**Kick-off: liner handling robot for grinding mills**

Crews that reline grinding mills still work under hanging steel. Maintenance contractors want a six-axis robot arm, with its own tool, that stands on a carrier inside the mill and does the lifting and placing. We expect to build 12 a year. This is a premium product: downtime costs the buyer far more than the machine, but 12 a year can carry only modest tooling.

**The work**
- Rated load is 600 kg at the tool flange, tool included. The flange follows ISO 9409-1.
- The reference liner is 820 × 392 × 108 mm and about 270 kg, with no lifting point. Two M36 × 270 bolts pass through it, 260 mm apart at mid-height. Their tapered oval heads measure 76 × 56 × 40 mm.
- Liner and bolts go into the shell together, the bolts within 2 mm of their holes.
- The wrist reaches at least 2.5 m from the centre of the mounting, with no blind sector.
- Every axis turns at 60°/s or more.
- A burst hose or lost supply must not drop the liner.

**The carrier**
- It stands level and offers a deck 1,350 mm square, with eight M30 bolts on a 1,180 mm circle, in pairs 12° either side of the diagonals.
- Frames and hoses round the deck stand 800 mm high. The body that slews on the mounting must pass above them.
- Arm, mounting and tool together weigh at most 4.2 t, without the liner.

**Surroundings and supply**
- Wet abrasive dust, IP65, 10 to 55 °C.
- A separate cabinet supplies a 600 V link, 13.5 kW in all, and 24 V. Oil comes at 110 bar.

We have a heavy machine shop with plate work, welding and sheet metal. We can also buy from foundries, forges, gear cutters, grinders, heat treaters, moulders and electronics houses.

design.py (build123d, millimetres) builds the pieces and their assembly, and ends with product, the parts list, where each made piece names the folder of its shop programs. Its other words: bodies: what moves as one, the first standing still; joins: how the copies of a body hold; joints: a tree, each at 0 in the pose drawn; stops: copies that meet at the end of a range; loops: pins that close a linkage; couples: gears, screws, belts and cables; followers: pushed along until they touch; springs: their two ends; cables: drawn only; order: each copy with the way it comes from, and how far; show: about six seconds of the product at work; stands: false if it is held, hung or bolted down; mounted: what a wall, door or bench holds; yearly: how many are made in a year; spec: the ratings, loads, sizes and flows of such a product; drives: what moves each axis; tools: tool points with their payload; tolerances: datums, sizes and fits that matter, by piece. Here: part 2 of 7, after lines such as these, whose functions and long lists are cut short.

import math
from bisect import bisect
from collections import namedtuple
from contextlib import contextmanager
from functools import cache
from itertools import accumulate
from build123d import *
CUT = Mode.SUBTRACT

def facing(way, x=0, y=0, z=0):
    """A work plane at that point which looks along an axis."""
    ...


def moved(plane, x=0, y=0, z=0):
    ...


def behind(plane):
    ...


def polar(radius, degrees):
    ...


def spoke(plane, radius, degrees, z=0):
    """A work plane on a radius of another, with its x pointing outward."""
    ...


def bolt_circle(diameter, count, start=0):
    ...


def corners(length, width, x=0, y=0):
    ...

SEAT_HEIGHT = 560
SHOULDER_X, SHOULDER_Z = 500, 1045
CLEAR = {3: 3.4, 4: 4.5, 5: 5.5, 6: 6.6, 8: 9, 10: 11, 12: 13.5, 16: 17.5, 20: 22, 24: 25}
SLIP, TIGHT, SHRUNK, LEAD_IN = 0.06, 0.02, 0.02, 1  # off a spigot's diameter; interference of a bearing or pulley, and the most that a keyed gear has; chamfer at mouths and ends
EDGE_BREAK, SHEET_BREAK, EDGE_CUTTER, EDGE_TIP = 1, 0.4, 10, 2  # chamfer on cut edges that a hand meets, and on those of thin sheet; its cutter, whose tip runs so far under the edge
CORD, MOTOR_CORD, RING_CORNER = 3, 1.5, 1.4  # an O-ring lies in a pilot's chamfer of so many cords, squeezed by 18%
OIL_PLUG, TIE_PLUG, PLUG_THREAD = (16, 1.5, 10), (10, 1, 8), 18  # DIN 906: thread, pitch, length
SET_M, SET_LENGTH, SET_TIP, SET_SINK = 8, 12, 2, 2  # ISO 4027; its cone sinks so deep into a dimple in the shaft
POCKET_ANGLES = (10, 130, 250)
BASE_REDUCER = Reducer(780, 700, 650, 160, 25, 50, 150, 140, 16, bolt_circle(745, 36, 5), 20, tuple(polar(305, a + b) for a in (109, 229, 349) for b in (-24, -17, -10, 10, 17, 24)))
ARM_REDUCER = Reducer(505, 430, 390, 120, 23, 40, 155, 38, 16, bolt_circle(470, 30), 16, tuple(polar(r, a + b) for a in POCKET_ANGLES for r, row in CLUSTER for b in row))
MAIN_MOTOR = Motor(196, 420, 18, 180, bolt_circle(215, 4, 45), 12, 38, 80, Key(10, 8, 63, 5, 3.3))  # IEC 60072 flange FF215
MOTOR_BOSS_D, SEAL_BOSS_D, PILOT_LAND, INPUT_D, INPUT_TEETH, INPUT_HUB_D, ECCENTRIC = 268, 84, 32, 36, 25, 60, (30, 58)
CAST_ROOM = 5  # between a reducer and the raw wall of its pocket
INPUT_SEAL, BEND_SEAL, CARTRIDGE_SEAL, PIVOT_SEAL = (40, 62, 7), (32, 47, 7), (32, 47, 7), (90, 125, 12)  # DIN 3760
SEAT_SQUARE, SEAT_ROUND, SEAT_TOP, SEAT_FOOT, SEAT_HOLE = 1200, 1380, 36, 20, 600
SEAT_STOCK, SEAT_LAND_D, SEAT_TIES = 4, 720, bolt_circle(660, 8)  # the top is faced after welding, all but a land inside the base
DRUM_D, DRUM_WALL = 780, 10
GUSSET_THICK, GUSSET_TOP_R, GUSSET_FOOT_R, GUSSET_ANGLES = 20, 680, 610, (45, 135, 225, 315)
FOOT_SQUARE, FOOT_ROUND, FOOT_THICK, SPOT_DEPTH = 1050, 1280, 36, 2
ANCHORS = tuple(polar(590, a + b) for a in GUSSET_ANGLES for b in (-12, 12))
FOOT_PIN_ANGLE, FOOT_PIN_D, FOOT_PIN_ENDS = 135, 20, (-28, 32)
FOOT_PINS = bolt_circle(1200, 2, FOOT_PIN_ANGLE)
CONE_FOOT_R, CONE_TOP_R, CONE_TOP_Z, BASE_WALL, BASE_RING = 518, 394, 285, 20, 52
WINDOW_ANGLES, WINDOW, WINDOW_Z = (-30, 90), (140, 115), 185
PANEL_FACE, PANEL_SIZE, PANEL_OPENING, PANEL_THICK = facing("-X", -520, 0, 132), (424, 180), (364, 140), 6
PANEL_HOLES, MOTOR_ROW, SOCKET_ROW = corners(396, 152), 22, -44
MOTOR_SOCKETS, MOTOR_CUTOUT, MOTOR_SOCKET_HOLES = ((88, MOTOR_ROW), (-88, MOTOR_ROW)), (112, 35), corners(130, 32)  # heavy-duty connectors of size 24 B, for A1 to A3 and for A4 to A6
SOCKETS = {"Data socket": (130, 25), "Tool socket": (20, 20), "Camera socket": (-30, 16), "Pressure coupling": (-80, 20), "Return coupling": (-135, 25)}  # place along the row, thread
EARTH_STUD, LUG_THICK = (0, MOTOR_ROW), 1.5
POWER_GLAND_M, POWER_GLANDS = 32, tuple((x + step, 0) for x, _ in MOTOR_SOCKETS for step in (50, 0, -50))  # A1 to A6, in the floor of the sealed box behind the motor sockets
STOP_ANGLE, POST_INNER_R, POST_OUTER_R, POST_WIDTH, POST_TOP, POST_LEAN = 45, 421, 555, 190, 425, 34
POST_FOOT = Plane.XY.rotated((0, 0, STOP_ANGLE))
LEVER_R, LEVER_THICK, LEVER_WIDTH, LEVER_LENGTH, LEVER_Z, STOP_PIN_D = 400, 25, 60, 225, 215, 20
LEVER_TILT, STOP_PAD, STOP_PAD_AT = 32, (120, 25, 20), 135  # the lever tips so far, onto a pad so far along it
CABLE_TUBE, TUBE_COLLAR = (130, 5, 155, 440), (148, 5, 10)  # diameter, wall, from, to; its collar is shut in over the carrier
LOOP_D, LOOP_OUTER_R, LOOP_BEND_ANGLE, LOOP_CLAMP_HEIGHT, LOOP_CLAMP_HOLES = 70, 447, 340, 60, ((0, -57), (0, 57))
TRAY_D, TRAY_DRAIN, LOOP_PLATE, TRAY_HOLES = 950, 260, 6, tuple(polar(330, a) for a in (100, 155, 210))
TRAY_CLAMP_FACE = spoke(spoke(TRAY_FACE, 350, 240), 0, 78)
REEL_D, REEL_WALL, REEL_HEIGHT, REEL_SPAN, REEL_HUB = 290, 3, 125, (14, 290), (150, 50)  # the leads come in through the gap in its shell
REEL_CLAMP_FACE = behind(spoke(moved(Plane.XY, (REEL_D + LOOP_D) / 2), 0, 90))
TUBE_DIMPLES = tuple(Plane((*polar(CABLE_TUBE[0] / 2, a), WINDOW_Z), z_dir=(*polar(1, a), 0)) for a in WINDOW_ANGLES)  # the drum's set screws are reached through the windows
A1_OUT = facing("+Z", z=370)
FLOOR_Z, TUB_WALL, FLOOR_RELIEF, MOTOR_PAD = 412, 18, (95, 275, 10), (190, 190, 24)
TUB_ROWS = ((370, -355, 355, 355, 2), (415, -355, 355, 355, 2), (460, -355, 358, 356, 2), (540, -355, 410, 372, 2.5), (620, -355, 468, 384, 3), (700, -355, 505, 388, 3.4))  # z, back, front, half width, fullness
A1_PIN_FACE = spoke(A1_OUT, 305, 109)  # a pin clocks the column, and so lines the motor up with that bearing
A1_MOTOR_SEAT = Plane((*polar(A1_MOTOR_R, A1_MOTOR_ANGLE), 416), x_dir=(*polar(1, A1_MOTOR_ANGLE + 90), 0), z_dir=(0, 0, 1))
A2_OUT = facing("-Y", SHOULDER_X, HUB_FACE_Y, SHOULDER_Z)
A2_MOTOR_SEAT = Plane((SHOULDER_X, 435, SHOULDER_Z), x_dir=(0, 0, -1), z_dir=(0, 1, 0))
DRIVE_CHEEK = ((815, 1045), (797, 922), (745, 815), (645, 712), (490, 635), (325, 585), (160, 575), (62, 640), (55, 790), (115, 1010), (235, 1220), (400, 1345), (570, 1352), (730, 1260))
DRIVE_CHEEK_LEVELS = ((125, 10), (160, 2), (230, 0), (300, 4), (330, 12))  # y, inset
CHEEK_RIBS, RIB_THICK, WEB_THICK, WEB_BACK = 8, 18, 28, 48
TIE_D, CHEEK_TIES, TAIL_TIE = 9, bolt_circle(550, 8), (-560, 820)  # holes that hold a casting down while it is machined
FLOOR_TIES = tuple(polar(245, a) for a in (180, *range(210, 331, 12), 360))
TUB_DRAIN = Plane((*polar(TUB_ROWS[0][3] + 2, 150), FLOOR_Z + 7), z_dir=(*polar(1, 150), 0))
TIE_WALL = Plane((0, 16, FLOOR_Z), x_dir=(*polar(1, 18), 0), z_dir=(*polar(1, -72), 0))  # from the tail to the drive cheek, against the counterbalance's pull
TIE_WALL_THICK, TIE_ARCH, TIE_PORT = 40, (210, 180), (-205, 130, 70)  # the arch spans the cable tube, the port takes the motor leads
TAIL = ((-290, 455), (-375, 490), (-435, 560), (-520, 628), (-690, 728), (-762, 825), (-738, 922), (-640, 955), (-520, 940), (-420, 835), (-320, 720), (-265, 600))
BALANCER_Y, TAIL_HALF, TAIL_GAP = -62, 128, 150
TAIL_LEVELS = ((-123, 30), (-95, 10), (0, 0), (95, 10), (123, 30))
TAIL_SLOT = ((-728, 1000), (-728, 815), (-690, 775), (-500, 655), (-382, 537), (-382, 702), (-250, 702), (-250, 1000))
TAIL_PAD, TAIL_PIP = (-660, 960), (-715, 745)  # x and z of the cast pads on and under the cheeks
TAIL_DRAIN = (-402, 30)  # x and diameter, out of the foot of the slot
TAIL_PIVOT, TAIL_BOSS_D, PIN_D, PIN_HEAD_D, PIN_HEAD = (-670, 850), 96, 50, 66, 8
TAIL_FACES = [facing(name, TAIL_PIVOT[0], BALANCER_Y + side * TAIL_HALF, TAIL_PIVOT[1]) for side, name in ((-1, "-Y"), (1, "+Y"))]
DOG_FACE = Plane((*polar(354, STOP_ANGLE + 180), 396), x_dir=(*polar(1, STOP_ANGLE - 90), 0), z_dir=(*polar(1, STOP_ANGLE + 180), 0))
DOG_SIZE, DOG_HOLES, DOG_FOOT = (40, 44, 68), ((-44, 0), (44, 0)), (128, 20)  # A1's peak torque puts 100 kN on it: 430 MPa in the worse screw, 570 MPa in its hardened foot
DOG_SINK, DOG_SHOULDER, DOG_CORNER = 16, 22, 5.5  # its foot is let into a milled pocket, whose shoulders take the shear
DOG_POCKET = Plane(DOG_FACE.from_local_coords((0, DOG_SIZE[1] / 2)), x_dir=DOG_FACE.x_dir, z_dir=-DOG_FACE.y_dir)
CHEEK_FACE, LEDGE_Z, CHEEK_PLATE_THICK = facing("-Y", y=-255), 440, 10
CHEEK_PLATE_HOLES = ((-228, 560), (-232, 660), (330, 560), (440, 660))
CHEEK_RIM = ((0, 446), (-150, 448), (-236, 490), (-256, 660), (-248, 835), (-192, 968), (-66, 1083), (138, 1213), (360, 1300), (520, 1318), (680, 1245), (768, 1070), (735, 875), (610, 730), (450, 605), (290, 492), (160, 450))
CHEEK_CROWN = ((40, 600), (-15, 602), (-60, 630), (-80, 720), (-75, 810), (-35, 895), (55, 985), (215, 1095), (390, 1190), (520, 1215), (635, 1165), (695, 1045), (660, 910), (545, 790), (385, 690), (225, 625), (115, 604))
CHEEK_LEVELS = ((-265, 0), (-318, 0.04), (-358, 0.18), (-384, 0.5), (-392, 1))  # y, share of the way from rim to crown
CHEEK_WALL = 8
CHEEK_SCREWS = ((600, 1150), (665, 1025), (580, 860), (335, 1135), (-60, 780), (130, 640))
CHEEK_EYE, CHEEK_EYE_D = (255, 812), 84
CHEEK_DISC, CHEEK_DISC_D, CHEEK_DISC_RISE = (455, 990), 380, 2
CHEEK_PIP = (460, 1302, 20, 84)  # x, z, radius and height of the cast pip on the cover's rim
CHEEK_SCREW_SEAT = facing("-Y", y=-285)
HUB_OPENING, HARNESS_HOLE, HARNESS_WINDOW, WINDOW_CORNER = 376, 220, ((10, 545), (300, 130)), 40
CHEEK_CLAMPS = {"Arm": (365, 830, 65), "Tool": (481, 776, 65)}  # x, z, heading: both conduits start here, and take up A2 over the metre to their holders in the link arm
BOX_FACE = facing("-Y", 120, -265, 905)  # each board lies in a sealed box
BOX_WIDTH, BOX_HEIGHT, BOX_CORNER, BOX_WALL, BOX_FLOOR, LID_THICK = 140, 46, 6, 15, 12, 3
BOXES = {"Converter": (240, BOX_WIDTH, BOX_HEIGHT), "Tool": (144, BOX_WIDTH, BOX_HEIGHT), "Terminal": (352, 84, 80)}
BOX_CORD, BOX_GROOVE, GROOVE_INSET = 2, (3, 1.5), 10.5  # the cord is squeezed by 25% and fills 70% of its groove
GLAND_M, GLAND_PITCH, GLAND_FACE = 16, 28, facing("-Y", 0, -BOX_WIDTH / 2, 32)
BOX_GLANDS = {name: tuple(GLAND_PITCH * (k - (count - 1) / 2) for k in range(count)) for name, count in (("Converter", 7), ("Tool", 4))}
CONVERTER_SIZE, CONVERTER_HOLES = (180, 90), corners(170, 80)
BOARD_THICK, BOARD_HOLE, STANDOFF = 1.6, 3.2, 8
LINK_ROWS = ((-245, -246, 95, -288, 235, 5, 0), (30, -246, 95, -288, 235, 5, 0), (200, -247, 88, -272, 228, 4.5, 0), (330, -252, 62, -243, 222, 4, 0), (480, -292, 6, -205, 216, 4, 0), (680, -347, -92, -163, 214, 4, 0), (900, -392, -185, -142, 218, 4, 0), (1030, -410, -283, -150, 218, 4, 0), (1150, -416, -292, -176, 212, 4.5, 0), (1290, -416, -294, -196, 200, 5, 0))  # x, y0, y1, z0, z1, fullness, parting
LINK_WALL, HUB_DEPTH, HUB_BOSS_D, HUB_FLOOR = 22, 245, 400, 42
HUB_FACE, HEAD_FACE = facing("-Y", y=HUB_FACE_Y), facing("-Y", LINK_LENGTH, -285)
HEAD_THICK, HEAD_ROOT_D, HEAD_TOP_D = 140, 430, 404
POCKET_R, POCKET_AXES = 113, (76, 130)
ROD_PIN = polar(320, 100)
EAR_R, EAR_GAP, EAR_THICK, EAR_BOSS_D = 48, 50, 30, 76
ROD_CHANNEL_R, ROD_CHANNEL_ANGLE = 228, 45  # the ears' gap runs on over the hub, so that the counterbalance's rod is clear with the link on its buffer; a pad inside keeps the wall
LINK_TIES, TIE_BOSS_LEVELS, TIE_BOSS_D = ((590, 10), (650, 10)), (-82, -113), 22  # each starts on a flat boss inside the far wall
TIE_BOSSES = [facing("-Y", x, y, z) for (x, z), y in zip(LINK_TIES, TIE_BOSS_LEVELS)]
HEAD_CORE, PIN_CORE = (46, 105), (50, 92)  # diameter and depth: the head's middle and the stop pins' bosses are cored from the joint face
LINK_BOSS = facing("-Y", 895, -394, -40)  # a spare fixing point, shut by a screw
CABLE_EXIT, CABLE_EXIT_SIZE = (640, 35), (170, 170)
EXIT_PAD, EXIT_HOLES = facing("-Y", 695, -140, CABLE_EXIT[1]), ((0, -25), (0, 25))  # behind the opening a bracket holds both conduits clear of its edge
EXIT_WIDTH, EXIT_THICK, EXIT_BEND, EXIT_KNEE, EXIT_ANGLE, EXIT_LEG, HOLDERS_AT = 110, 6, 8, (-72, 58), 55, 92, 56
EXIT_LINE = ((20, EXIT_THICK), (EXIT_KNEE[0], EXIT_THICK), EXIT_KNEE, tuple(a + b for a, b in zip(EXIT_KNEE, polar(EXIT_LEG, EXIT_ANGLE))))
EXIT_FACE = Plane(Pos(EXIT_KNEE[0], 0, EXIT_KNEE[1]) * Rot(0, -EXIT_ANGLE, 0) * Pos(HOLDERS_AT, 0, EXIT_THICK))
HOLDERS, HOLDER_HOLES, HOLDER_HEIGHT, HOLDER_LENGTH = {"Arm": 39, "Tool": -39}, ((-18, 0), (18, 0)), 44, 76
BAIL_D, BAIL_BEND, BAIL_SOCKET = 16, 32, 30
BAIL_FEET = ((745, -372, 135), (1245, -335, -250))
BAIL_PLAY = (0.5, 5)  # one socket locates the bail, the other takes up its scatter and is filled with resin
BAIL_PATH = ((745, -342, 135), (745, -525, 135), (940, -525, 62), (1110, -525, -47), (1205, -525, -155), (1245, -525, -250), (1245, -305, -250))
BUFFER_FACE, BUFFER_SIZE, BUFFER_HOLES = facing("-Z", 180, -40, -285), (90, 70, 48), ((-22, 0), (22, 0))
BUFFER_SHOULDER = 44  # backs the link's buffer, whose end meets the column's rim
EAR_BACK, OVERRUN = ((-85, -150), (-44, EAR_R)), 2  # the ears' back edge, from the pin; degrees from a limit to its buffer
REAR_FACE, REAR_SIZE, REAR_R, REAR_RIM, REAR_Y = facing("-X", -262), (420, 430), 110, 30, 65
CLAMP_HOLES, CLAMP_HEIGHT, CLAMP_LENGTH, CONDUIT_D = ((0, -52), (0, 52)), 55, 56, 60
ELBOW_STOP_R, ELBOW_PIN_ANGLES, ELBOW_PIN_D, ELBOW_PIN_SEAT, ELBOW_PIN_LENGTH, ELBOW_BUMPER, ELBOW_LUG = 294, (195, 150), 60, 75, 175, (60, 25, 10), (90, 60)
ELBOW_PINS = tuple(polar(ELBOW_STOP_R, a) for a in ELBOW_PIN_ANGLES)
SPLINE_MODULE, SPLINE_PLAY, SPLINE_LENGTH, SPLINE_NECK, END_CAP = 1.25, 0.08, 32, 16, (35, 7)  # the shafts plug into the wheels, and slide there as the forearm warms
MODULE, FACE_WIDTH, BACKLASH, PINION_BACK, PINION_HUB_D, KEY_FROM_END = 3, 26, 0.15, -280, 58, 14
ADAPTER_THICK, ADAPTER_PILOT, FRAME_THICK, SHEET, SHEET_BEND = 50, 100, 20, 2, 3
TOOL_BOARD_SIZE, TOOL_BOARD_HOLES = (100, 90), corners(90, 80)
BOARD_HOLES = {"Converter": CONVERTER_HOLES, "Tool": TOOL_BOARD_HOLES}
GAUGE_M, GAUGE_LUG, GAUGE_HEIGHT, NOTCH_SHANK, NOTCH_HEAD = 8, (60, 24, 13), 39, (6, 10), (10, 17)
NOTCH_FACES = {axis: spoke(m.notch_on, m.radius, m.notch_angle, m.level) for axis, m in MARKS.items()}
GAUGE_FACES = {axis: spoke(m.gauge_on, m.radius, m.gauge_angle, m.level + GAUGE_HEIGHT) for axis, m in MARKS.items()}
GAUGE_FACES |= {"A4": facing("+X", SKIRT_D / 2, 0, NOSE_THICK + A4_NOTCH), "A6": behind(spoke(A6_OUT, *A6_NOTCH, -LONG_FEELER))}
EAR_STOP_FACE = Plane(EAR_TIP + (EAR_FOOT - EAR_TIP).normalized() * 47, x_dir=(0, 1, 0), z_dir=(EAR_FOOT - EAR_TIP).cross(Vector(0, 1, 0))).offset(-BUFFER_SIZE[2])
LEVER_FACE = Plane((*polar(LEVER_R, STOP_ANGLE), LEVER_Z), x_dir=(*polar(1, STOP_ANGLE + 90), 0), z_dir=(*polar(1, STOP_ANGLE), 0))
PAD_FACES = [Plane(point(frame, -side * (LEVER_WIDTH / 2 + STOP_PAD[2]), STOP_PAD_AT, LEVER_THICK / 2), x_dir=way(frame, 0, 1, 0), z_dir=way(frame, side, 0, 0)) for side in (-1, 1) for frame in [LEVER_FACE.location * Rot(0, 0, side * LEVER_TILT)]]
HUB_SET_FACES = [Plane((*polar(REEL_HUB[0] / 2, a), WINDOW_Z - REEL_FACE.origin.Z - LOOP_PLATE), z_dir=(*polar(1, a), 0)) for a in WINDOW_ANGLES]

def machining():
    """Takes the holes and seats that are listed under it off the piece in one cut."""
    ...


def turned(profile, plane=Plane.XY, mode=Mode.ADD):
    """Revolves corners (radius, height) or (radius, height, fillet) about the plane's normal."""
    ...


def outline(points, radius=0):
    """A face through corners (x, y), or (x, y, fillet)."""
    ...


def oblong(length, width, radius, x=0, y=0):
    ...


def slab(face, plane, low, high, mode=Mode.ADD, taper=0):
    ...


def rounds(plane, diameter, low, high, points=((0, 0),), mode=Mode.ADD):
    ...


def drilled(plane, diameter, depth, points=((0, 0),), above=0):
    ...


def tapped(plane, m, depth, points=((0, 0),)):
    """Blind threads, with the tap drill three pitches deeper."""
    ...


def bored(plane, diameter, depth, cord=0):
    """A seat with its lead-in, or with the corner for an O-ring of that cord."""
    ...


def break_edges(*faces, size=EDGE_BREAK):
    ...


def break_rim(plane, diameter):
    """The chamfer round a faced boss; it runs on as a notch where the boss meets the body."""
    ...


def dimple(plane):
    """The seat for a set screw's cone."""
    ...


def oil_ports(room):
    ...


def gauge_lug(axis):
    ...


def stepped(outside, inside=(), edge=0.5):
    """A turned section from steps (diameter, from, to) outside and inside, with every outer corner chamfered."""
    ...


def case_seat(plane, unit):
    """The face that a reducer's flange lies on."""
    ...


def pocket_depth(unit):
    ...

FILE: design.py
def cored_pocket(seat, unit, stock=0, seal=False):
    """The room for a reducer as cast: a land for its pilot, clear behind that, and a boss for the input seal."""
    depth, r, wide = pocket_depth(unit) + 1, unit.body / 2, unit.body / 2 + CAST_ROOM
    floor = [(wide, -depth - 2, 4), (SEAL_BOSS_D / 2, -depth - 2), (SEAL_BOSS_D / 2, stock + 1 - depth), (INPUT_D / 2, stock + 1 - depth), (INPUT_D / 2, -depth - 26), (0, -depth - 26)] if seal else [(wide, -depth, 4), (0, -depth)]
    turned([(0, 10), (r - 4, 10), (r - 4, 4 - PILOT_LAND), (wide, -PILOT_LAND - 2), *floor], seat, CUT)


def half_tooth(r, teeth, module, backlash):
    """Half the angle that an involute tooth of 20 degrees takes at this radius."""
    pitch_r = module * teeth / 2
    involute = lambda r: math.degrees(math.tan(a := math.acos(min(pitch_r * math.cos(math.radians(20)) / r, 1))) - a)
    return 90 / teeth - math.degrees(backlash / 2 / pitch_r) + involute(pitch_r) - involute(r)


def gear_face(teeth, module=MODULE, backlash=BACKLASH):
    """Spur teeth, one of them on +x; the turned blank gives their tips."""
    tip_r, root_r = module * (teeth / 2 + 1.1), module * (teeth / 2 - 1.25)
    half = lambda r: half_tooth(r, teeth, module, backlash)
    radii = [root_r + (tip_r - root_r) * k / 5 for k in range(6)]
    edges = []
    for middle in (360 * k / teeth for k in range(teeth)):
        rising, falling = ([polar(r, middle + side * half(r)) for r in radii] for side in (-1, 1))
        edges += [Edge.make_spline(rising), Edge.make_line(rising[-1], falling[-1]), Edge.make_spline(falling[::-1]), Edge.make_line(falling[0], polar(root_r, middle + 360 / teeth - half(root_r)))]
    return Face(Wire(edges))


def spline_teeth(d):
    return round(d / SPLINE_MODULE) - 2


def spline_bore(d):
    """The corners of the broach for a shaft's spline."""
    teeth = spline_teeth(d)
    radii = [SPLINE_MODULE * (teeth / 2 + k) for k in (-1.1, -0.4, 0.4, 1.2)]
    return [polar(r, 360 * k / teeth + side * half_tooth(r, teeth, SPLINE_MODULE, -SPLINE_PLAY / 2)) for k in range(teeth) for side in (-1, 1) for r in radii[::-side]]


def inset(points, by, closed=True):
    """The points moved square to their outline, to its right."""
    out, count = [], len(points)
    for k, p in enumerate(points):
        legs = [(Vector(points[(i + 1) % count]) - Vector(points[i])).normalized() for i in (k - 1, k) if closed or 0 <= i < count - 1]
        along = (legs[0] + legs[-1]).normalized()
        reach = by / along.dot(legs[0])
        out.append((p[0] + along.Y * reach, p[1] - along.X * reach))
    return out


def folded(line, thick=SHEET, radius=SHEET_BEND):
    """The section of a sheet whose inside runs along the line and turns right at each corner."""
    bent = lambda points, r: [points[0], *[(*p, r) for p in points[1:-1]], points[-1]]
    return outline(bent(line, radius) + bent(inset(line, -thick, False), radius + thick)[::-1])


# ================================================================ sculpted bodies
def smooth(points, plane=Plane.XY, like=None):
    """A face inside a closed spline."""
    like = like or points
    steps = [0, *accumulate(math.dist(a, b) ** 0.75 for a, b in zip(like, (*like[1:], like[0])))]
    spots = [plane.from_local_coords(p) for p in (*points, points[0])]
    whole = Edge.make_spline(spots[:-1], periodic=True, parameters=steps).geom_adaptor()
    cuts = [round(k * len(points) / 6) for k in range(7)]
    return Face(Wire([Edge.make_spline(spots[a : b + 1], [Vector(whole.DN(steps[k], 1)) for k in (a, b)], parameters=steps[a : b + 1], scale=False) for a, b in zip(cuts, cuts[1:])]))


def pillow(points, levels, y=0):
    """A cheek with rounded edges: one side outline, set in by so much at each level across."""
    loft([smooth(inset(points, by), facing("-Y", y=y + level), points) for level, by in levels])


def cross_section(x, y0, y1, z0, z1, n, mid, slope):
    """The outline across x. n: 2 is an ellipse, 6 nearly square. Both halves lean in from the parting by slope."""
    y, half, edges = (y0 + y1) / 2, (y1 - y0) / 2, []
    for high in (z1 - mid, z0 - mid):
        lean = min(slope * abs(high), 0.6 * half)
        turns = [k * math.pi / 400 for k in range(401)]
        rise = [abs(math.sin(t)) ** (2 / n) if 0 < k < 400 else 0 for k, t in enumerate(turns)]
        fine = [(x, y + (half - lean * r) * math.copysign(abs(math.cos(t)) ** (2 / n), math.cos(t)), mid + high * r) for t, r in zip(turns, rise)]
        run = [0, *accumulate(map(math.dist, fine, fine[1:]))]
        spots = [(bisect(run, s := run[-1] * k / 12) - 1, s) for k in range(1, 12)]
        points = [fine[0], *(Vector(fine[i]) + (Vector(fine[i + 1]) - Vector(fine[i])) * ((s - run[i]) / (run[i + 1] - run[i])) for i, s in spots), fine[-1]]
        ways = [Vector(0, -lean, side * high).normalized() * (run[-1] / 12) for side in (1, -1)]
        edges.append(Edge.make_spline(points, ways, parameters=list(range(13)), scale=False))
    return Face(Wire(edges))


def evenly(rows, count):
    """Rows at even steps, on curves through the given ones that never overshoot."""
    steps = [math.hypot(b[0] - a[0], max(abs(v - u) for u, v in zip(a[1:5], b[1:5]))) for a, b in zip(rows, rows[1:])]
    rates = [[(v - u) / h for u, v in zip(a, b)] for a, b, h in zip(rows, rows[1:], steps)]
    slopes = [rates[0], *([2 * p * q / (p + q) if p * q > 0 else 0 for p, q in zip(a, b)] for a, b in zip(rates, rates[1:])), rates[-1]]
    out = []
    for i in range(count):
        s, k = i * sum(steps) / (count - 1), 0
        while k < len(steps) - 1 and s > steps[k]:
            s, k = s - steps[k], k + 1
        t, h = s / steps[k], steps[k]
        out.append([(1 + 2 * t) * (1 - t) ** 2 * a + t * (1 - t) ** 2 * h * p + t * t * (3 - 2 * t) * b + t * t * (t - 1) * h * q for a, b, p, q in zip(rows[k], rows[k + 1], slopes[k], slopes[k + 1])])
    return out


def limb(rows, wall=0, barrel=0, count=16, draft=2):
    """Lofts a link along x, or the room inside its wall; barrel rounds its first end about y."""
    if wall:
        near = [(rows[max(k - 1, 0)], rows[min(k + 1, len(rows) - 1)]) for k in range(len(rows))]
        rows = [(r[0], *(r[i] + wall * math.hypot(1, (b[i] - a[i]) / (b[0] - a[0])) * (1 if i % 2 else -1) for i in range(1, 5)), *r[5:]) for r, (a, b) in zip(rows, near)]
    if barrel:
        x, y0, y1, z0, z1, n, mid = rows[0]
        rows = [(x + wall + (barrel - wall) * (1 - math.sqrt(1 - f * f)), y0, y1, z0 * f, z1 * f, n, mid) for f in (0.12, 0.2, 0.3, 0.4, 0.5, 0.6, 0.7, 0.8, 0.87, 0.93, 0.97, 0.99, 1)] + list(rows[1:])
    loft([cross_section(*r, math.tan(math.radians(draft))) for r in evenly(rows, count)], ruled=bool(wall and barrel))


# ================================================================ seat
def seat_plate_face():
    with BuildSketch(mode=Mode.PRIVATE) as sketch:
        Circle(SEAT_ROUND / 2)
        Rectangle(SEAT_SQUARE, SEAT_SQUARE, mode=Mode.INTERSECT)
        Circle(SEAT_HOLE / 2, mode=CUT)
    return sketch.face()


def make_seat_top():
    with BuildPart() as part:
        slab(seat_plate_face(), Plane.XY, 0, SEAT_TOP)
        break_edges(*part.faces().filter_by(Plane.XY))
        top = Plane.XY.offset(SEAT_TOP)
        ring(SEAT_HOLE, SEAT_LAND_D, 0, SEAT_STOCK, top)
        drilled(top, TIE_D, SEAT_TOP, SEAT_TIES, above=SEAT_STOCK)
        tapped(top.offset(SEAT_STOCK), 8, 18, TRAY_HOLES)
        drilled(top, 24, SEAT_TOP, ANCHORS)
        drilled(top, FOOT_PIN_D, SEAT_TOP, FOOT_PINS)
    return part.part


def make_seat_foot():
    with BuildPart() as part:
        slab(seat_plate_face(), Plane.XY, 0, SEAT_FOOT)
        break_edges(*part.faces().filter_by(Plane.XY))
        drilled(Plane.XY.offset(SEAT_FOOT), TIE_D, SEAT_FOOT, SEAT_TIES)
        drilled(Plane.XY.offset(SEAT_FOOT), 33, SEAT_FOOT, ANCHORS)  # for the carrier's M30 bolts
    return part.part


def make_seat_drum():
    with BuildPart() as part:
        rounds(Plane.XY, DRUM_D, 0, SEAT_HEIGHT - SEAT_TOP - SEAT_FOOT)
        rounds(Plane.XY, DRUM_D - 2 * DRUM_WALL, 0, SEAT_HEIGHT, mode=CUT)
    return part.part


def gusset_edge():
    """The free edge, from the foot up."""
    height = SEAT_HEIGHT - SEAT_TOP - SEAT_FOOT
    return [(GUSSET_FOOT_R, 0), (GUSSET_TOP_R, height - 130), (GUSSET_TOP_R, height)]


def gusset_face():
    height, root, snipe = gusset_edge()[-1][1], DRUM_D / 2, 25
    return outline([(root + snipe, 0), *gusset_edge(), (root + snipe, height), (root, height - snipe), (root, snipe)])


def make_seat_gusset():
    with BuildPart() as part:
        slab(gusset_face(), Plane.XY, 0, GUSSET_THICK)
        chamfer(part.edges().filter_by(Plane.XY).filter_by(lambda edge: edge.center().X > GUSSET_FOOT_R), EDGE_BREAK)
    return part.part


# ================================================================ base
def window_plane(angle):
    return Plane((0, 0, WINDOW_Z), x_dir=(*polar(1, angle + 90), 0), z_dir=(*polar(1, angle), 0))


def pad_ends():
    """The foot and the top of one flank of the notch that the stop lever tips in."""
    return [tuple(LEVER_FACE.to_local_coords(PAD_FACES[0].from_local_coords((side * STOP_PAD[0] / 2, 0))))[:2] for side in (-1, 1)]


def base_skin(stock=0):
    top = case_seat(A1_OUT, BASE_REDUCER).origin.Z
    with BuildPart() as part:
        turned([(0, -stock), (FOOT_ROUND / 2 + stock / 18, -stock), (FOOT_ROUND / 2 - 2, FOOT_THICK, 6), (CONE_FOOT_R, FOOT_THICK), (CONE_TOP_R, CONE_TOP_Z), (CONE_TOP_R - 1 - stock / 10, top + stock), (0, top + stock)])
        slab(oblong(FOOT_SQUARE, FOOT_SQUARE, 0), Plane.XY, -6, top + 6, Mode.INTERSECT, taper=2)
        post = ((FOOT_THICK - 6, POST_INNER_R, POST_OUTER_R, POST_WIDTH), (POST_TOP, POST_INNER_R + 9, POST_OUTER_R - POST_LEAN, POST_WIDTH - 18))
        loft([POST_FOOT.offset(z) * oblong(outer - inner, width, 20, (outer + inner) / 2) for z, inner, outer, width in post])
        fillet(part.faces().sort_by(Axis.Z)[-1].edges(), 14)
        x, y = pad_ends()[1]
        slab(oblong(2 * x + 44, y + 140, 6, 0, y / 2 - 56), LEVER_FACE, -1, 60)
        panel_top = PANEL_FACE.origin.Z + PANEL_SIZE[1] / 2
        slab(oblong(PANEL_SIZE[0], panel_top - 20, 12, 0, PANEL_FACE.origin.Z - panel_top / 2 - 10), PANEL_FACE, -165, 0)
    return part.part


def base_casting(stock=0):
    top, bore = case_seat(A1_OUT, BASE_REDUCER).origin.Z, BASE_REDUCER.body / 2 - 4
    with BuildPart() as part:
        add(base_skin(stock))
        turned([(0, -8), (CONE_FOOT_R - BASE_WALL - 12, -8), (CONE_FOOT_R - BASE_WALL - 16, 64, 20), (CONE_TOP_R - 1, top - BASE_RING, 10), (bore, top - BASE_RING), (bore - 2, top + 8), (0, top + 8)], mode=CUT)
        slab(oblong(*PANEL_OPENING, 12), PANEL_FACE, -170, 8, CUT)
        slab(outline([(POST_INNER_R + 24, -8), (POST_OUTER_R - 20, -8), (POST_OUTER_R - POST_LEAN - 20, POST_TOP - 24, 10), (POST_INNER_R + 30, POST_TOP - 24, 10)]), Plane.XZ.rotated((0, 0, STOP_ANGLE)), 26 - POST_WIDTH / 2, POST_WIDTH / 2 - 26, CUT)
        (x0, y0), (x1, y1) = pad_ends()
        slab(oblong(2 * x0 + 50, 80, 26, 0, 12), LEVER_FACE, -18, -1)
        slab(outline([(x0, -40, 12), (x0, y0), (2 * x1 - x0, 2 * y1 - y0), (x0 - 2 * x1, 2 * y1 - y0), (-x0, y0), (-x0, -40, 12)]), LEVER_FACE, -2, LEVER_THICK + 1.5, CUT)
        for angle in WINDOW_ANGLES:
            slab(oblong(*WINDOW, 30), window_plane(angle), 360, 520, CUT)
    return part.part


def make_base():
    seat = case_seat(A1_OUT, BASE_REDUCER)
    with BuildPart() as part:
        add(base_casting())
        with machining():
            bored(seat, BASE_REDUCER.body, BASE_RING + 2)
            drilled(seat, BASE_REDUCER.case_m, BASE_RING, BASE_REDUCER.case_holes)
            spots = Plane.XY.offset(FOOT_THICK - SPOT_DEPTH)
            drilled(spots, 48, 0, ANCHORS, above=6)
            drilled(spots, CLEAR[24], FOOT_THICK, ANCHORS)
            drilled(spots, FOOT_PIN_D, FOOT_THICK, FOOT_PINS, above=6)
            tapped(PANEL_FACE, 8, 18, PANEL_HOLES)
            rounds(LEVER_FACE, STOP_PIN_D, -26, 149, mode=CUT)
    return part.part


def make_stop_lever():
    """The trailing stop: the column's dog tips it over, which lets A1 pass 180 degrees either way."""
    with BuildPart() as part:
        slab(oblong(LEVER_LENGTH + LEVER_WIDTH, LEVER_WIDTH, LEVER_WIDTH / 2, LEVER_LENGTH / 2), Plane.XY, 0, LEVER_THICK)
        drilled(Plane.XY.offset(LEVER_THICK), STOP_PIN_D + 0.5, LEVER_THICK)
    return part.part


def make_connector_panel():
    with BuildPart() as part:
        slab(oblong(*PANEL_SIZE, 12), Plane.XY, 0, PANEL_THICK)
        break_edges(*part.faces().filter_by(Plane.XY), size=SHEET_BREAK)
        top = Plane.XY.offset(PANEL_THICK)
        drilled(top, CLEAR[8], PANEL_THICK, PANEL_HOLES)
        for at in MOTOR_SOCKETS:
            slab(oblong(*MOTOR_CUTOUT, 3, *at), Plane.XY, 0, PANEL_THICK, CUT)
            drilled(moved(top, *at), 4, PANEL_THICK, MOTOR_SOCKET_HOLES)
        for across, hole in SOCKETS.values():
            drilled(top, hole, PANEL_THICK, [(across, SOCKET_ROW)])  # tapped, pitch 1.5
        drilled(top, 8, PANEL_THICK, [EARTH_STUD])
        drilled(moved(top, y=MOTOR_ROW), CLEAR[4], PANEL_THICK, lid_holes("Terminal"))
    return part.part


def cable_tube_section():
    d, wall, low, high = CABLE_TUBE
    under, over = (A1_OUT.origin.Z + z for z in TUBE_COLLAR[1:])
    return stepped([(d, low, under), (TUBE_COLLAR[0], under, over), (d + 2.09, over, high)], [(d - 2 * wall, low, high)])


def make_cable_tube():
    with BuildPart() as part:
        turned(cable_tube_section())
        for face in TUBE_DIMPLES:
            dimple(face)
    return part.part


def make_loop_tray():
    with BuildPart() as part:
        ring(TRAY_DRAIN, TRAY_D, 0, LOOP_PLATE)
        drilled(Plane.XY.offset(LOOP_PLATE), CLEAR[8], LOOP_PLATE, TRAY_HOLES)
        drilled(TRAY_CLAMP_FACE.offset(-SEAT_STOCK), 8, LOOP_PLATE, LOOP_CLAMP_HOLES)
    return part.part


def make_loop_drum_plate():
    """Its arm carries the clamp at the loop's moving end."""
    with BuildPart() as part:
        ring(CABLE_TUBE[0], REEL_D + 16, 0, LOOP_PLATE)
        slab(oblong(56, 2 * LOOP_D, 10), REEL_CLAMP_FACE, -LOOP_PLATE, 0)
        drilled(REEL_CLAMP_FACE, 8, LOOP_PLATE, LOOP_CLAMP_HOLES)
    return part.part


def make_loop_drum_shell():
    with BuildPart() as part:
        revolve(Plane.XZ * oblong(REEL_WALL, REEL_HEIGHT, 0, (REEL_D - REEL_WALL) / 2, REEL_HEIGHT / 2), Axis.Z, REEL_SPAN[1] - REEL_SPAN[0])
    return part.part


def loop_drum_hub_section():
    d, height = REEL_HUB
    return stepped([(d, 0, height)], [(CABLE_TUBE[0] + 0.5, 0, height)], LEAD_IN)


def make_loop_drum_hub():
    with BuildPart() as part:
        turned(loop_drum_hub_section())
        for face in HUB_SET_FACES:
            drilled(face, SET_M, SET_LENGTH)
    return part.part


# ================================================================ column
def tub(wall=0):
    """Lofts the column's body, round at the foot and fuller toward the rim, or the room inside it."""
    rings = []
    for z, back, front, half, n in ((TUB_ROWS[0][0] - 30, *TUB_ROWS[0][1:]), *TUB_ROWS, (TUB_ROWS[-1][0] + 50, *TUB_ROWS[-1][1:])):
        reach = lambda c, s: (c**n + abs(s) ** n) ** (-1 / n) if c > 0 else 1
        points = [((front + back) / 2 + ((front - back) / 2 - wall) * c * reach(c, s), (half - wall) * s * reach(c, s)) for c, s in bolt_circle(2, 24, 270)]
        rings.append(smooth(points, Plane.XY.offset(z), bolt_circle(2, 24)))
    loft(rings)


@cache
def tub_room():
    """The open well of the column. Left standing in it: two webs and a deck under the drive cheek, the tie wall, and the rib of the A2 stops."""
    rim, x, y, web = TUB_ROWS[-1][0], WEB_BACK, DRIVE_CHEEK_LEVELS[0][0] - 3, WEB_THICK
    with BuildPart() as part:
        tub(TUB_WALL)
        slab(oblong(2000, 2000, 0), Plane.XY, FLOOR_Z, rim + 40, Mode.INTERSECT)
        slab(outline([(x, y, 30), (700, y), (700, y + web), (x + web, y + web, 12), (x + web, 500), (x, 500)]), Plane.XY, FLOOR_Z - 5, rim, CUT)
        slab(outline([(x, y, 30), (700, y), (700, 500), (x, 500)]), Plane.XY, rim - 20, rim + 45, CUT)
        slab(oblong(90, 110, 40, 240, 560), facing("+X"), x - 5, x + web + 5)
        (span, rise), (along, up, port), high = TIE_ARCH, TIE_PORT, rim - FLOOR_Z
        slab(outline([(-420, -5), (-span / 2, -5), (-span / 2, rise, 90), (span / 2, rise, 90), (span / 2, -5), (360, -5), (360, high), (-420, high)]), TIE_WALL, -TIE_WALL_THICK / 2, TIE_WALL_THICK / 2, CUT)
        rounds(TIE_WALL, port, -TIE_WALL_THICK, TIE_WALL_THICK, [(along, up)])
        seat = EAR_STOP_FACE.origin
        edge = seat.X - 15
        slab(outline([(170, FLOOR_Z - 5), (700, FLOOR_Z - 5), (700, rim - 20), (edge, rim - 20)]), facing("-Y", y=seat.Y), -RIB_THICK, RIB_THICK, CUT)
        slab(outline([(edge, seat.Y - 60), (450, -300), (700, -300), (700, y + 5), (edge, y + 5)]), Plane.XY, rim - 24, rim, CUT)
    return part.part


@cache
def cheek_pockets():
    """The ribbed dish round the A2 motor."""
    inner, outer = DRIVE_CHEEK_LEVELS[0][0] + WEB_THICK, DRIVE_CHEEK_LEVELS[-1][0] + 10
    with BuildPart() as part:
        slab(smooth(inset(DRIVE_CHEEK, 26), like=DRIVE_CHEEK), facing("-Y"), -outer, -inner)
        slab(oblong(2000, 2000, 0), Plane.XY, 0, TUB_ROWS[-1][0] + 4, CUT)
        turned([(0, 0), (297, 0), (297, -88), (258, -88, 8), (254, -110, 8), (242, -112, 6), (238, -182, 16), (140, -182, 16), (MOTOR_BOSS_D / 2 - 2, -260), (0, -260)], A2_OUT, CUT)
        with Locations(A2_OUT.offset(-150)), PolarLocations(350, CHEEK_RIBS, 180 / CHEEK_RIBS):
            Box(480, RIB_THICK, 300, mode=CUT)
    return part.part


def dog_pocket_face(stock=0):
    return oblong(DOG_FOOT[0] + 0.2 - 2 * stock, 2 * DOG_SINK, DOG_CORNER, 0, DOG_SINK + stock)


def column_casting(stock=0):
    seat, boss = case_seat(A2_OUT, ARM_REDUCER), MOTOR_BOSS_D / 2
    with BuildPart() as part:
        tub()
        slab(oblong(2000, 2000, 0), Plane.XY, TUB_ROWS[0][0] - stock, TUB_ROWS[-1][0], Mode.INTERSECT)
        pillow(DRIVE_CHEEK, DRIVE_CHEEK_LEVELS)
        pillow(TAIL, TAIL_LEVELS, BALANCER_Y)
        add(tub_room(), mode=CUT)
        add(cheek_pockets(), mode=CUT)
        inner, outer, depth = FLOOR_RELIEF
        turned([(inner, -8), (outer, -8), (outer - 4, depth, 5), (inner + 4, depth, 5)], A1_OUT, CUT)
        # shoulder drum and motor boss
        turned([(0, stock), (boss, stock), (boss, -24), (boss + 4, -110), (0, -110)], A2_MOTOR_SEAT)
        drilled(seat.offset(stock), ARM_REDUCER.flange + 20, 0, above=70)
        cored_pocket(seat, ARM_REDUCER, stock, True)
        mouth = MAIN_MOTOR.pilot / 2 - 5
        turned([(0, 10), (mouth, 10), (mouth, -36), (boss - 26, -56), (boss - 26, -145, 16), (0, -145)], A2_MOTOR_SEAT, CUT)
        # tail
        tail = facing("-Y", y=BALANCER_Y)
        rounds(tail, TAIL_BOSS_D, -TAIL_HALF - stock, TAIL_HALF + stock, [TAIL_PIVOT])
        for y in (BALANCER_Y - 99, BALANCER_Y + 99):
            slab(oblong(70, 40, 8, TAIL_PAD[0], y), Plane.XY, TAIL_PAD[1] - 50, TAIL_PAD[1])
            rounds(Plane.XY, 20, TAIL_PIP[1], TAIL_PIP[1] + 60, [(TAIL_PIP[0], y)])
        slab(outline(TAIL_SLOT, 20), tail, -TAIL_GAP / 2, TAIL_GAP / 2, CUT)
        rounds(Plane.XY, TAIL_DRAIN[1], TAIL[0][1], TAIL[3][1], [(TAIL_DRAIN[0], BALANCER_Y)], CUT)
        # the flat for the cable cheek, and the pads for the A1 motor, the ears' buffer and the stop dog
        slab(oblong(2000, 400, 0, 0, LEDGE_Z + 200), CHEEK_FACE, -2, 200, CUT)
        rounds(CHEEK_FACE, 34, -28, stock, CHEEK_PLATE_HOLES)
        slab(oblong(*MOTOR_PAD), A1_MOTOR_SEAT, -10, stock)
        slab(oblong(BUFFER_SIZE[0] + 10, BUFFER_SIZE[1] + 4, 10), EAR_STOP_FACE, -48, 0)
        slab(oblong(DOG_FOOT[0] + 2 * DOG_SHOULDER, DOG_SIZE[1] + DOG_SHOULDER, 6, 0, DOG_SHOULDER / 2), DOG_FACE, -DOG_SINK, DOG_SINK)
        slab(dog_pocket_face(stock), DOG_POCKET, stock, DOG_SIZE[1] + 12, CUT)
        gauge_lug("A1")
        drilled(A1_MOTOR_SEAT, MAIN_MOTOR.pilot - 10, 60, above=10)
        drilled(Plane.XY.offset(FLOOR_Z), CABLE_TUBE[0] - 8, 60, above=10)
    return part.part


def make_column():
    seat = case_seat(A2_OUT, ARM_REDUCER)
    with BuildPart() as part:
        add(column_casting())
        with machining():
            # A1
            bored(behind(A1_OUT), BASE_REDUCER.pilot, TUBE_COLLAR[2])
            drilled(behind(A1_PIN_FACE), FOOT_PIN_D, FOOT_PIN_ENDS[1] + 1)
            drilled(Plane.XY.offset(FLOOR_Z), CABLE_TUBE[0] + 2, 50)
            spots = Plane.XY.offset(FLOOR_Z - SPOT_DEPTH)
            drilled(spots, 36, 0, BASE_REDUCER.out_holes, above=10)
            drilled(spots, CLEAR[BASE_REDUCER.out_m], 50, BASE_REDUCER.out_holes)
            drilled(Plane.XY.offset(FLOOR_Z), TIE_D, 40, FLOOR_TIES)
            drilled(Plane.XY.offset(FLOOR_Z), TIE_PLUG[0], 12, FLOOR_TIES)
            drilled(TUB_DRAIN, 12, TUB_WALL + 5)
            bored(A1_MOTOR_SEAT, MAIN_MOTOR.pilot, 6)
            drilled(A1_MOTOR_SEAT, MAIN_MOTOR.m, 50, MAIN_MOTOR.holes)
            # A2
            bored(seat, ARM_REDUCER.body, PILOT_LAND, CORD)
            tapped(seat, ARM_REDUCER.case_m, 30, ARM_REDUCER.case_holes)
            floor = seat.offset(-pocket_depth(ARM_REDUCER))
            bored(floor, *INPUT_SEAL[1:])
            drilled(floor, INPUT_D + 10, 30)
            bored(A2_MOTOR_SEAT, MAIN_MOTOR.pilot, 6)
            tapped(A2_MOTOR_SEAT, MAIN_MOTOR.m, 26, MAIN_MOTOR.holes)
            oil_ports("A2")
            drilled(A2_OUT, TIE_D, 100, CHEEK_TIES)
            rounds(facing("-Y", y=BALANCER_Y), TIE_D, -TAIL_HALF, TAIL_HALF, [TAIL_TIE], CUT)
            # fittings
            rounds(facing("-Y", y=BALANCER_Y), PIN_D, -TAIL_HALF, TAIL_HALF, [TAIL_PIVOT], CUT)
            tapped(CHEEK_FACE, 12, 19, CHEEK_PLATE_HOLES)
            tapped(DOG_FACE, 20, 29, DOG_HOLES)
            tapped(EAR_STOP_FACE, 10, 18, BUFFER_HOLES)
            drilled(GAUGE_FACES["A1"], GAUGE_M, GAUGE_LUG[2])
            drilled(NOTCH_FACES["A2"], NOTCH_SHANK[0], NOTCH_SHANK[1] + 2)
            break_rim(behind(A1_OUT), 2 * TUB_ROWS[0][3] - EDGE_BREAK)
            break_rim(A2_MOTOR_SEAT, MOTOR_BOSS_D)
            for face in TAIL_FACES:
                break_rim(face, TAIL_BOSS_D)
    return part.part


def stop_dog_face():
    (width, _, reach), (foot, thick) = DOG_SIZE, DOG_FOOT
    half = [(foot / 2, 0, DOG_CORNER + 0.5), (foot / 2, thick, 2), (width / 2, thick, 8), (width / 2, reach, 2)]
    return outline(half + [(-x, *rest) for x, *rest in half[::-1]])


def make_stop_dog():
    with BuildPart() as part:
        slab(stop_dog_face(), Plane.XZ, -DOG_SIZE[1] / 2, DOG_SIZE[1] / 2)
        drilled(facing("-Z"), CLEAR[20], DOG_FOOT[1], DOG_HOLES)
    return part.part

def make_cheek_plate():
    (x, z), size = HARNESS_WINDOW
    with BuildPart() as part:
        slab(smooth(CHEEK_RIM), Plane.XY, 0, CHEEK_PLATE_THICK)
        break_edges(*part.faces().filter_by(Plane.XY), size=SHEET_BREAK)
        top = Plane.XY.offset(CHEEK_PLATE_THICK)
        slab(oblong(*size, WINDOW_CORNER, x, z), Plane.XY, 0, CHEEK_PLATE_THICK, CUT)
        drilled(top, HARNESS_HOLE, CHEEK_PLATE_THICK, [(SHOULDER_X, SHOULDER_Z)])
        drilled(top, CLEAR[12], CHEEK_PLATE_THICK, CHEEK_PLATE_HOLES)
        drilled(top, 8, CHEEK_PLATE_THICK, CHEEK_SCREWS)
        drilled(moved(top, BOX_FACE.origin.X, BOX_FACE.origin.Z), CLEAR[6], CHEEK_PLATE_THICK, box_feet("Converter"))
        for x, z, heading in CHEEK_CLAMPS.values():
            drilled(spoke(moved(top, x, z), 0, heading), 8, CHEEK_PLATE_THICK, CLAMP_HOLES)
    return part.part


def cheek_dome(wall=0, mode=Mode.ADD):
    rings = []
    for y, share in ((CHEEK_LEVELS[0][0] + 20, -0.012), *CHEEK_LEVELS):
        points = [(a + (c - a) * share, b + (d - b) * share) for (a, b), (c, d) in zip(CHEEK_RIM, CHEEK_CROWN)]
        rings.append(smooth(inset(points, wall * (1 - share)), facing("-Y", y=y + wall * max(share, 0) ** 0.4), CHEEK_RIM))
    loft(rings, mode=mode)


def cheek_disc():
    r = CHEEK_DISC_D / 2
    turned([(0, -1), (r + 2, -1), (r - 4, CHEEK_DISC_RISE), (0, CHEEK_DISC_RISE)], moved(facing("-Y", y=CHEEK_LEVELS[-1][0]), *CHEEK_DISC))


def cheek_pip():
    x, z, r, height = CHEEK_PIP
    turned([(0, -10), (r + 4, -10), (r, height, r - 4), (0, height)], facing("-Y", x, CHEEK_LEVELS[0][0], z))


def cheek_cover_casting(stock=0):
    rim, depth = facing("-Y", y=CHEEK_LEVELS[0][0]), CHEEK_LEVELS[0][0] - CHEEK_LEVELS[-1][0]
    with BuildPart() as room:
        cheek_dome(CHEEK_WALL)
        for x, z in CHEEK_SCREWS:
            turned([(0, -30), (14, -30), (19, depth), (0, depth)], moved(rim, x, z), CUT)
    with BuildPart() as part:
        cheek_dome()
        cheek_pip()
        add(room.part, mode=CUT)
        slab(oblong(3000, 3000, 0), rim, -40, -stock, CUT)
        cheek_disc()
        eye, r = moved(rim, *CHEEK_EYE, depth), CHEEK_EYE_D / 2
        turned([(0, -48), (r, -48), (r + CHEEK_WALL, -2), (0, -2)], eye)
        turned([(0, -40), (r - CHEEK_WALL, -40, 6), (r, 1), (0, 1)], eye, CUT)
    return part.part


def make_cheek_cover():
    with BuildPart() as part:
        add(cheek_cover_casting())
        break_edges(part.faces().filter_by(Plane.XZ).group_by(Axis.Y)[-1].sort_by(SortBy.AREA)[-1], size=SHEET_BREAK)
        drilled(CHEEK_SCREW_SEAT, 18, 0, CHEEK_SCREWS, above=120)
        drilled(CHEEK_SCREW_SEAT, CLEAR[8], 30, CHEEK_SCREWS)
    return part.part


def box_face(name, less=0):
    """The outline of a sealed box, or one so far inside its wall."""
    length, width, _ = BOXES[name]
    return oblong(length - 2 * less, width - 2 * less, BOX_WALL + 11 - less if less else BOX_CORNER)


def box_feet(name):
    return corners(BOXES[name][0] - BOX_WALL, 60)


def lid_holes(name):
    """Round the rim, 90 apart at most."""
    xs, ys = ([span * (k / steps - 0.5) for k in range(steps + 1)] for span in (size - 10 for size in BOXES[name][:2]) for steps in [math.ceil(span / 90)])
    if name == "Converter":
        xs[1:3] = -1.5 * GLAND_PITCH, 1.5 * GLAND_PITCH  # midway between two glands
    return tuple((x, y) for x in xs for y in ys if x in (xs[0], xs[-1]) or y in (ys[0], ys[-1]))


def box_shell(name):
    (width, depth), top = BOX_GROOVE, Plane.XY.offset(height := BOXES[name][2])
    slab(box_face(name), Plane.XY, 0, height)
    slab(box_face(name, GROOVE_INSET - width / 2), top, -depth, 0, CUT)
    slab(box_face(name, GROOVE_INSET + width / 2), top, -depth, 0)
    slab(box_face(name, BOX_WALL), Plane.XY, BOX_FLOOR, height, CUT)
    tapped(top, 4, 12, lid_holes(name))


def board_box(name):
    """Only the glands' holes go through."""
    with BuildPart() as part:
        box_shell(name)
        tapped(Plane.XY.offset(BOX_FLOOR), 3, 7, BOARD_HOLES[name])
        tapped(facing("-Z"), 6, 17, box_feet(name))
        drilled(GLAND_FACE, GLAND_M, BOX_WALL + 1, [(x, 0) for x in BOX_GLANDS[name]])
    return part.part


def make_terminal_box():
    """Shuts in the 600 V terminations and the earth lug; the connector panel is its lid."""
    with BuildPart() as part:
        box_shell("Terminal")
        drilled(facing("-Z"), POWER_GLAND_M, BOX_FLOOR, POWER_GLANDS)
    return part.part


def box_lid(name):
    with BuildPart() as part:
        slab(box_face(name), Plane.XY, 0, LID_THICK)
        drilled(Plane.XY.offset(LID_THICK), CLEAR[4], LID_THICK, lid_holes(name))
    return part.part


def make_converter_box():
    return board_box("Converter")


def make_converter_lid():
    return box_lid("Converter")


def make_tool_box():
    return board_box("Tool")


def make_tool_lid():
    return box_lid("Tool")


def bare_board(size, holes):
    with BuildPart() as part:
        slab(oblong(*size, 0), Plane.XY, 0, BOARD_THICK)
        drilled(Plane.XY.offset(BOARD_THICK), BOARD_HOLE, BOARD_THICK, holes)
    return part.part


def make_converter_board():
    return bare_board(CONVERTER_SIZE, CONVERTER_HOLES)


def make_tool_board():
    return bare_board(TOOL_BOARD_SIZE, TOOL_BOARD_HOLES)


def pin_section(length):
    return stepped([(PIN_D - 0.04, -length, 0), (PIN_HEAD_D, 0, PIN_HEAD)], edge=LEAD_IN)


def balancer_pin(length):
    with BuildPart() as part:
        turned(pin_section(length))
        tapped(facing("-Z", z=-length), 12, 26)
    return part.part


def make_tail_pin():
    return balancer_pin(2 * TAIL_HALF)


def make_rod_pin():
    return balancer_pin(EAR_GAP + 2 * EAR_THICK)


def pin_cap_section():
    return stepped([(PIN_HEAD_D, 0, PIN_HEAD)], [(CLEAR[12], 0, PIN_HEAD)])


def make_pin_cap():
    with BuildPart() as part:
        turned(pin_cap_section())
    return part.part


# ================================================================ link arm
def link_skin(stock=0):
    ears = facing("-Y", y=BALANCER_Y)
    with BuildPart() as part:
        limb(LINK_ROWS, barrel=HUB_DEPTH, count=30)
        rounds(HUB_FACE, HUB_BOSS_D, -stock, 90)
        turned([(0, -stock), (HEAD_ROOT_D / 2 - 12, -stock), (HEAD_ROOT_D / 2 - 12, 3), (HEAD_ROOT_D / 2, 3), (HEAD_TOP_D / 2, HEAD_THICK, 6), (0, HEAD_THICK)], HEAD_FACE)
        half = EAR_GAP / 2 + EAR_THICK
        slab(ear_face(), ears, 2 - half, half - 2)
        rounds(ears, EAR_BOSS_D, -half - stock, half + stock, [ROD_PIN])
        (x, y, z), (u, v, w) = BAIL_FEET
        rounds(facing("-Y", x, y, z), 44, -50, 0)
        slab(oblong(50, 110, 24, u, w + 30), facing("-Y", y=v), -42, 0)
        slab(oblong(BUFFER_SIZE[0] + 10, BUFFER_SIZE[1] + 10, 10), BUFFER_FACE, -30, 0)
        slab(oblong(BUFFER_SHOULDER, BUFFER_SIZE[1] + 6, 8, (BUFFER_SIZE[0] + BUFFER_SHOULDER + 1) / 2), BUFFER_FACE, -70, BUFFER_SIZE[2] - 6)
        rounds(LINK_BOSS, 30, -16, 0)
        for axis in ("A2", "A3"):
            gauge_lug(axis)
    return part.part


def rod_channel_face(wall=0):
    return oblong(400, 200, 0, 0, ROD_CHANNEL_R - wall + 100).rotate(Axis.Z, ROD_CHANNEL_ANGLE)


def ear_face():
    x, z = ROD_PIN
    return outline([(x + u, z + v, *r) for u, v, *r in (EAR_BACK[0], (130, -110), (32, EAR_R, 44), (*EAR_BACK[1], 44))])


@cache
def link_room():
    with BuildPart() as part:
        limb(LINK_ROWS[:-1], LINK_WALL, HUB_DEPTH, count=26)
        rounds(HEAD_FACE, HEAD_TOP_D, -60, HEAD_THICK, mode=CUT)
        rounds(HEAD_FACE, ELBOW_PIN_D + 26, -60, HEAD_THICK, ELBOW_PINS, CUT)
        rounds(HUB_FACE, HUB_BOSS_D + 10, -10, HUB_FLOOR, mode=CUT)
        turned([(0, HUB_FLOOR), (HUB_BOSS_D / 2 - 26, HUB_FLOOR), (HUB_OPENING / 2, 130), (HUB_OPENING / 2, 380), (0, 380)], HUB_FACE)
        slab(oblong(*CABLE_EXIT_SIZE, 55, *CABLE_EXIT), facing("-Y"), 250, 400)
        slab(oblong(44, EXIT_WIDTH - 20, 10), EXIT_PAD, -45, 0, CUT)
        slab(rod_channel_face(LINK_WALL), facing("-Y", y=BALANCER_Y), -EAR_GAP / 2 - EAR_THICK, EAR_GAP / 2 + EAR_THICK, CUT)
        for face in TIE_BOSSES:
            rounds(face, TIE_BOSS_D, -24, 0, mode=CUT)
    return part.part


@cache
def link_pockets():
    """The three pockets of the elbow head, its cored holes, and the gap between the ears."""
    long, wide = POCKET_AXES
    with BuildPart() as part:
        for angle in POCKET_ANGLES:
            for level, grown in ((HUB_FLOOR, -4), (HEAD_THICK + 2, 0)):
                with BuildSketch(HEAD_FACE.offset(level)):
                    with Locations(polar(POCKET_R, angle)):
                        Ellipse(long + grown, wide + grown, rotation=angle)
            loft()
        d, depth = HEAD_CORE
        turned([(0, -8), (48, -8), (40, 18, 8), (d / 2, 18, 6), (d / 2 - 4, depth, 10), (0, depth)], HEAD_FACE)
        d, depth = PIN_CORE
        for at in ELBOW_PINS:
            turned([(0, -40), (d / 2, -40), (d / 2, depth, 8), (0, depth)], moved(HEAD_FACE, *at))
        slab(oblong(400, 200, 0, ROD_PIN[0], LINK_ROWS[0][4] + 103), facing("-Y", y=BALANCER_Y), -EAR_GAP / 2, EAR_GAP / 2)
        slab(rod_channel_face(), facing("-Y", y=BALANCER_Y), -EAR_GAP / 2, EAR_GAP / 2)
    return part.part


def link_casting(stock=0):
    with BuildPart() as part:
        add(link_skin(stock))
        add(link_room(), mode=CUT)
        add(link_pockets(), mode=CUT)
    return part.part


def make_link_arm():
    with BuildPart() as part:
        add(link_casting())
        with machining():
            for face in (HUB_FACE, HEAD_FACE):
                bored(behind(face), ARM_REDUCER.pilot, 5)
                spots = face.offset(HUB_FLOOR - SPOT_DEPTH)
                drilled(spots, 26, 0, ARM_REDUCER.out_holes, above=4)
                drilled(spots, CLEAR[ARM_REDUCER.out_m], HUB_FLOOR, ARM_REDUCER.out_holes)
            rounds(facing("-Y", y=BALANCER_Y), PIN_D, -60, 60, [ROD_PIN], CUT)
            for foot, play in zip(BAIL_FEET, BAIL_PLAY):
                drilled(facing("-Y", *foot), BAIL_D + play, BAIL_SOCKET)
            tapped(BUFFER_FACE, 10, 18, BUFFER_HOLES)
            tapped(LINK_BOSS, 10, 15)
            tapped(EXIT_PAD, 10, 18, EXIT_HOLES)
            for axis in ("A2", "A3"):
                drilled(GAUGE_FACES[axis], GAUGE_M, GAUGE_LUG[2])
            rounds(HEAD_FACE, ELBOW_PIN_D, -35, ELBOW_PIN_SEAT, ELBOW_PINS, CUT)
            rounds(HEAD_FACE, TIE_D, 0, HEAD_THICK, ELBOW_PINS, CUT)  # a punch drives the stop pins out through these
            rounds(facing("-Y"), TIE_D, 0, 200, LINK_TIES, CUT)
    return part.part


def elbow_pin_section():
    return stepped([(ELBOW_PIN_D + 0.07, 0, ELBOW_PIN_LENGTH)], edge=2)


def make_elbow_stop_pin():
    with BuildPart() as part:
        turned(elbow_pin_section())
    return part.part


def make_exit_bracket():
    with BuildPart() as part:
        slab(folded(EXIT_LINE, EXIT_THICK, EXIT_BEND), facing("-Y"), -EXIT_WIDTH / 2, EXIT_WIDTH / 2)
        drilled(Plane.XY.offset(EXIT_THICK), CLEAR[10], EXIT_THICK, EXIT_HOLES)
        for y in HOLDERS.values():
            drilled(moved(EXIT_FACE, y=y), CLEAR[6], EXIT_THICK + 1, HOLDER_HOLES, above=1)
    return part.part


def make_conduit_bail():
    with BuildPart() as part:
        with BuildLine() as path:
            FilletPolyline(*BAIL_PATH, radius=BAIL_BEND)
        with BuildSketch(facing("-Y", *BAIL_PATH[0])):
            Circle(BAIL_D / 2)
        sweep(path=path.wire())
    return part.part


# ================================================================ forearm
def rear_face(less=0):
    return oblong(REAR_SIZE[0] - 2 * less, REAR_SIZE[1] - 2 * less, REAR_R - less, REAR_Y)
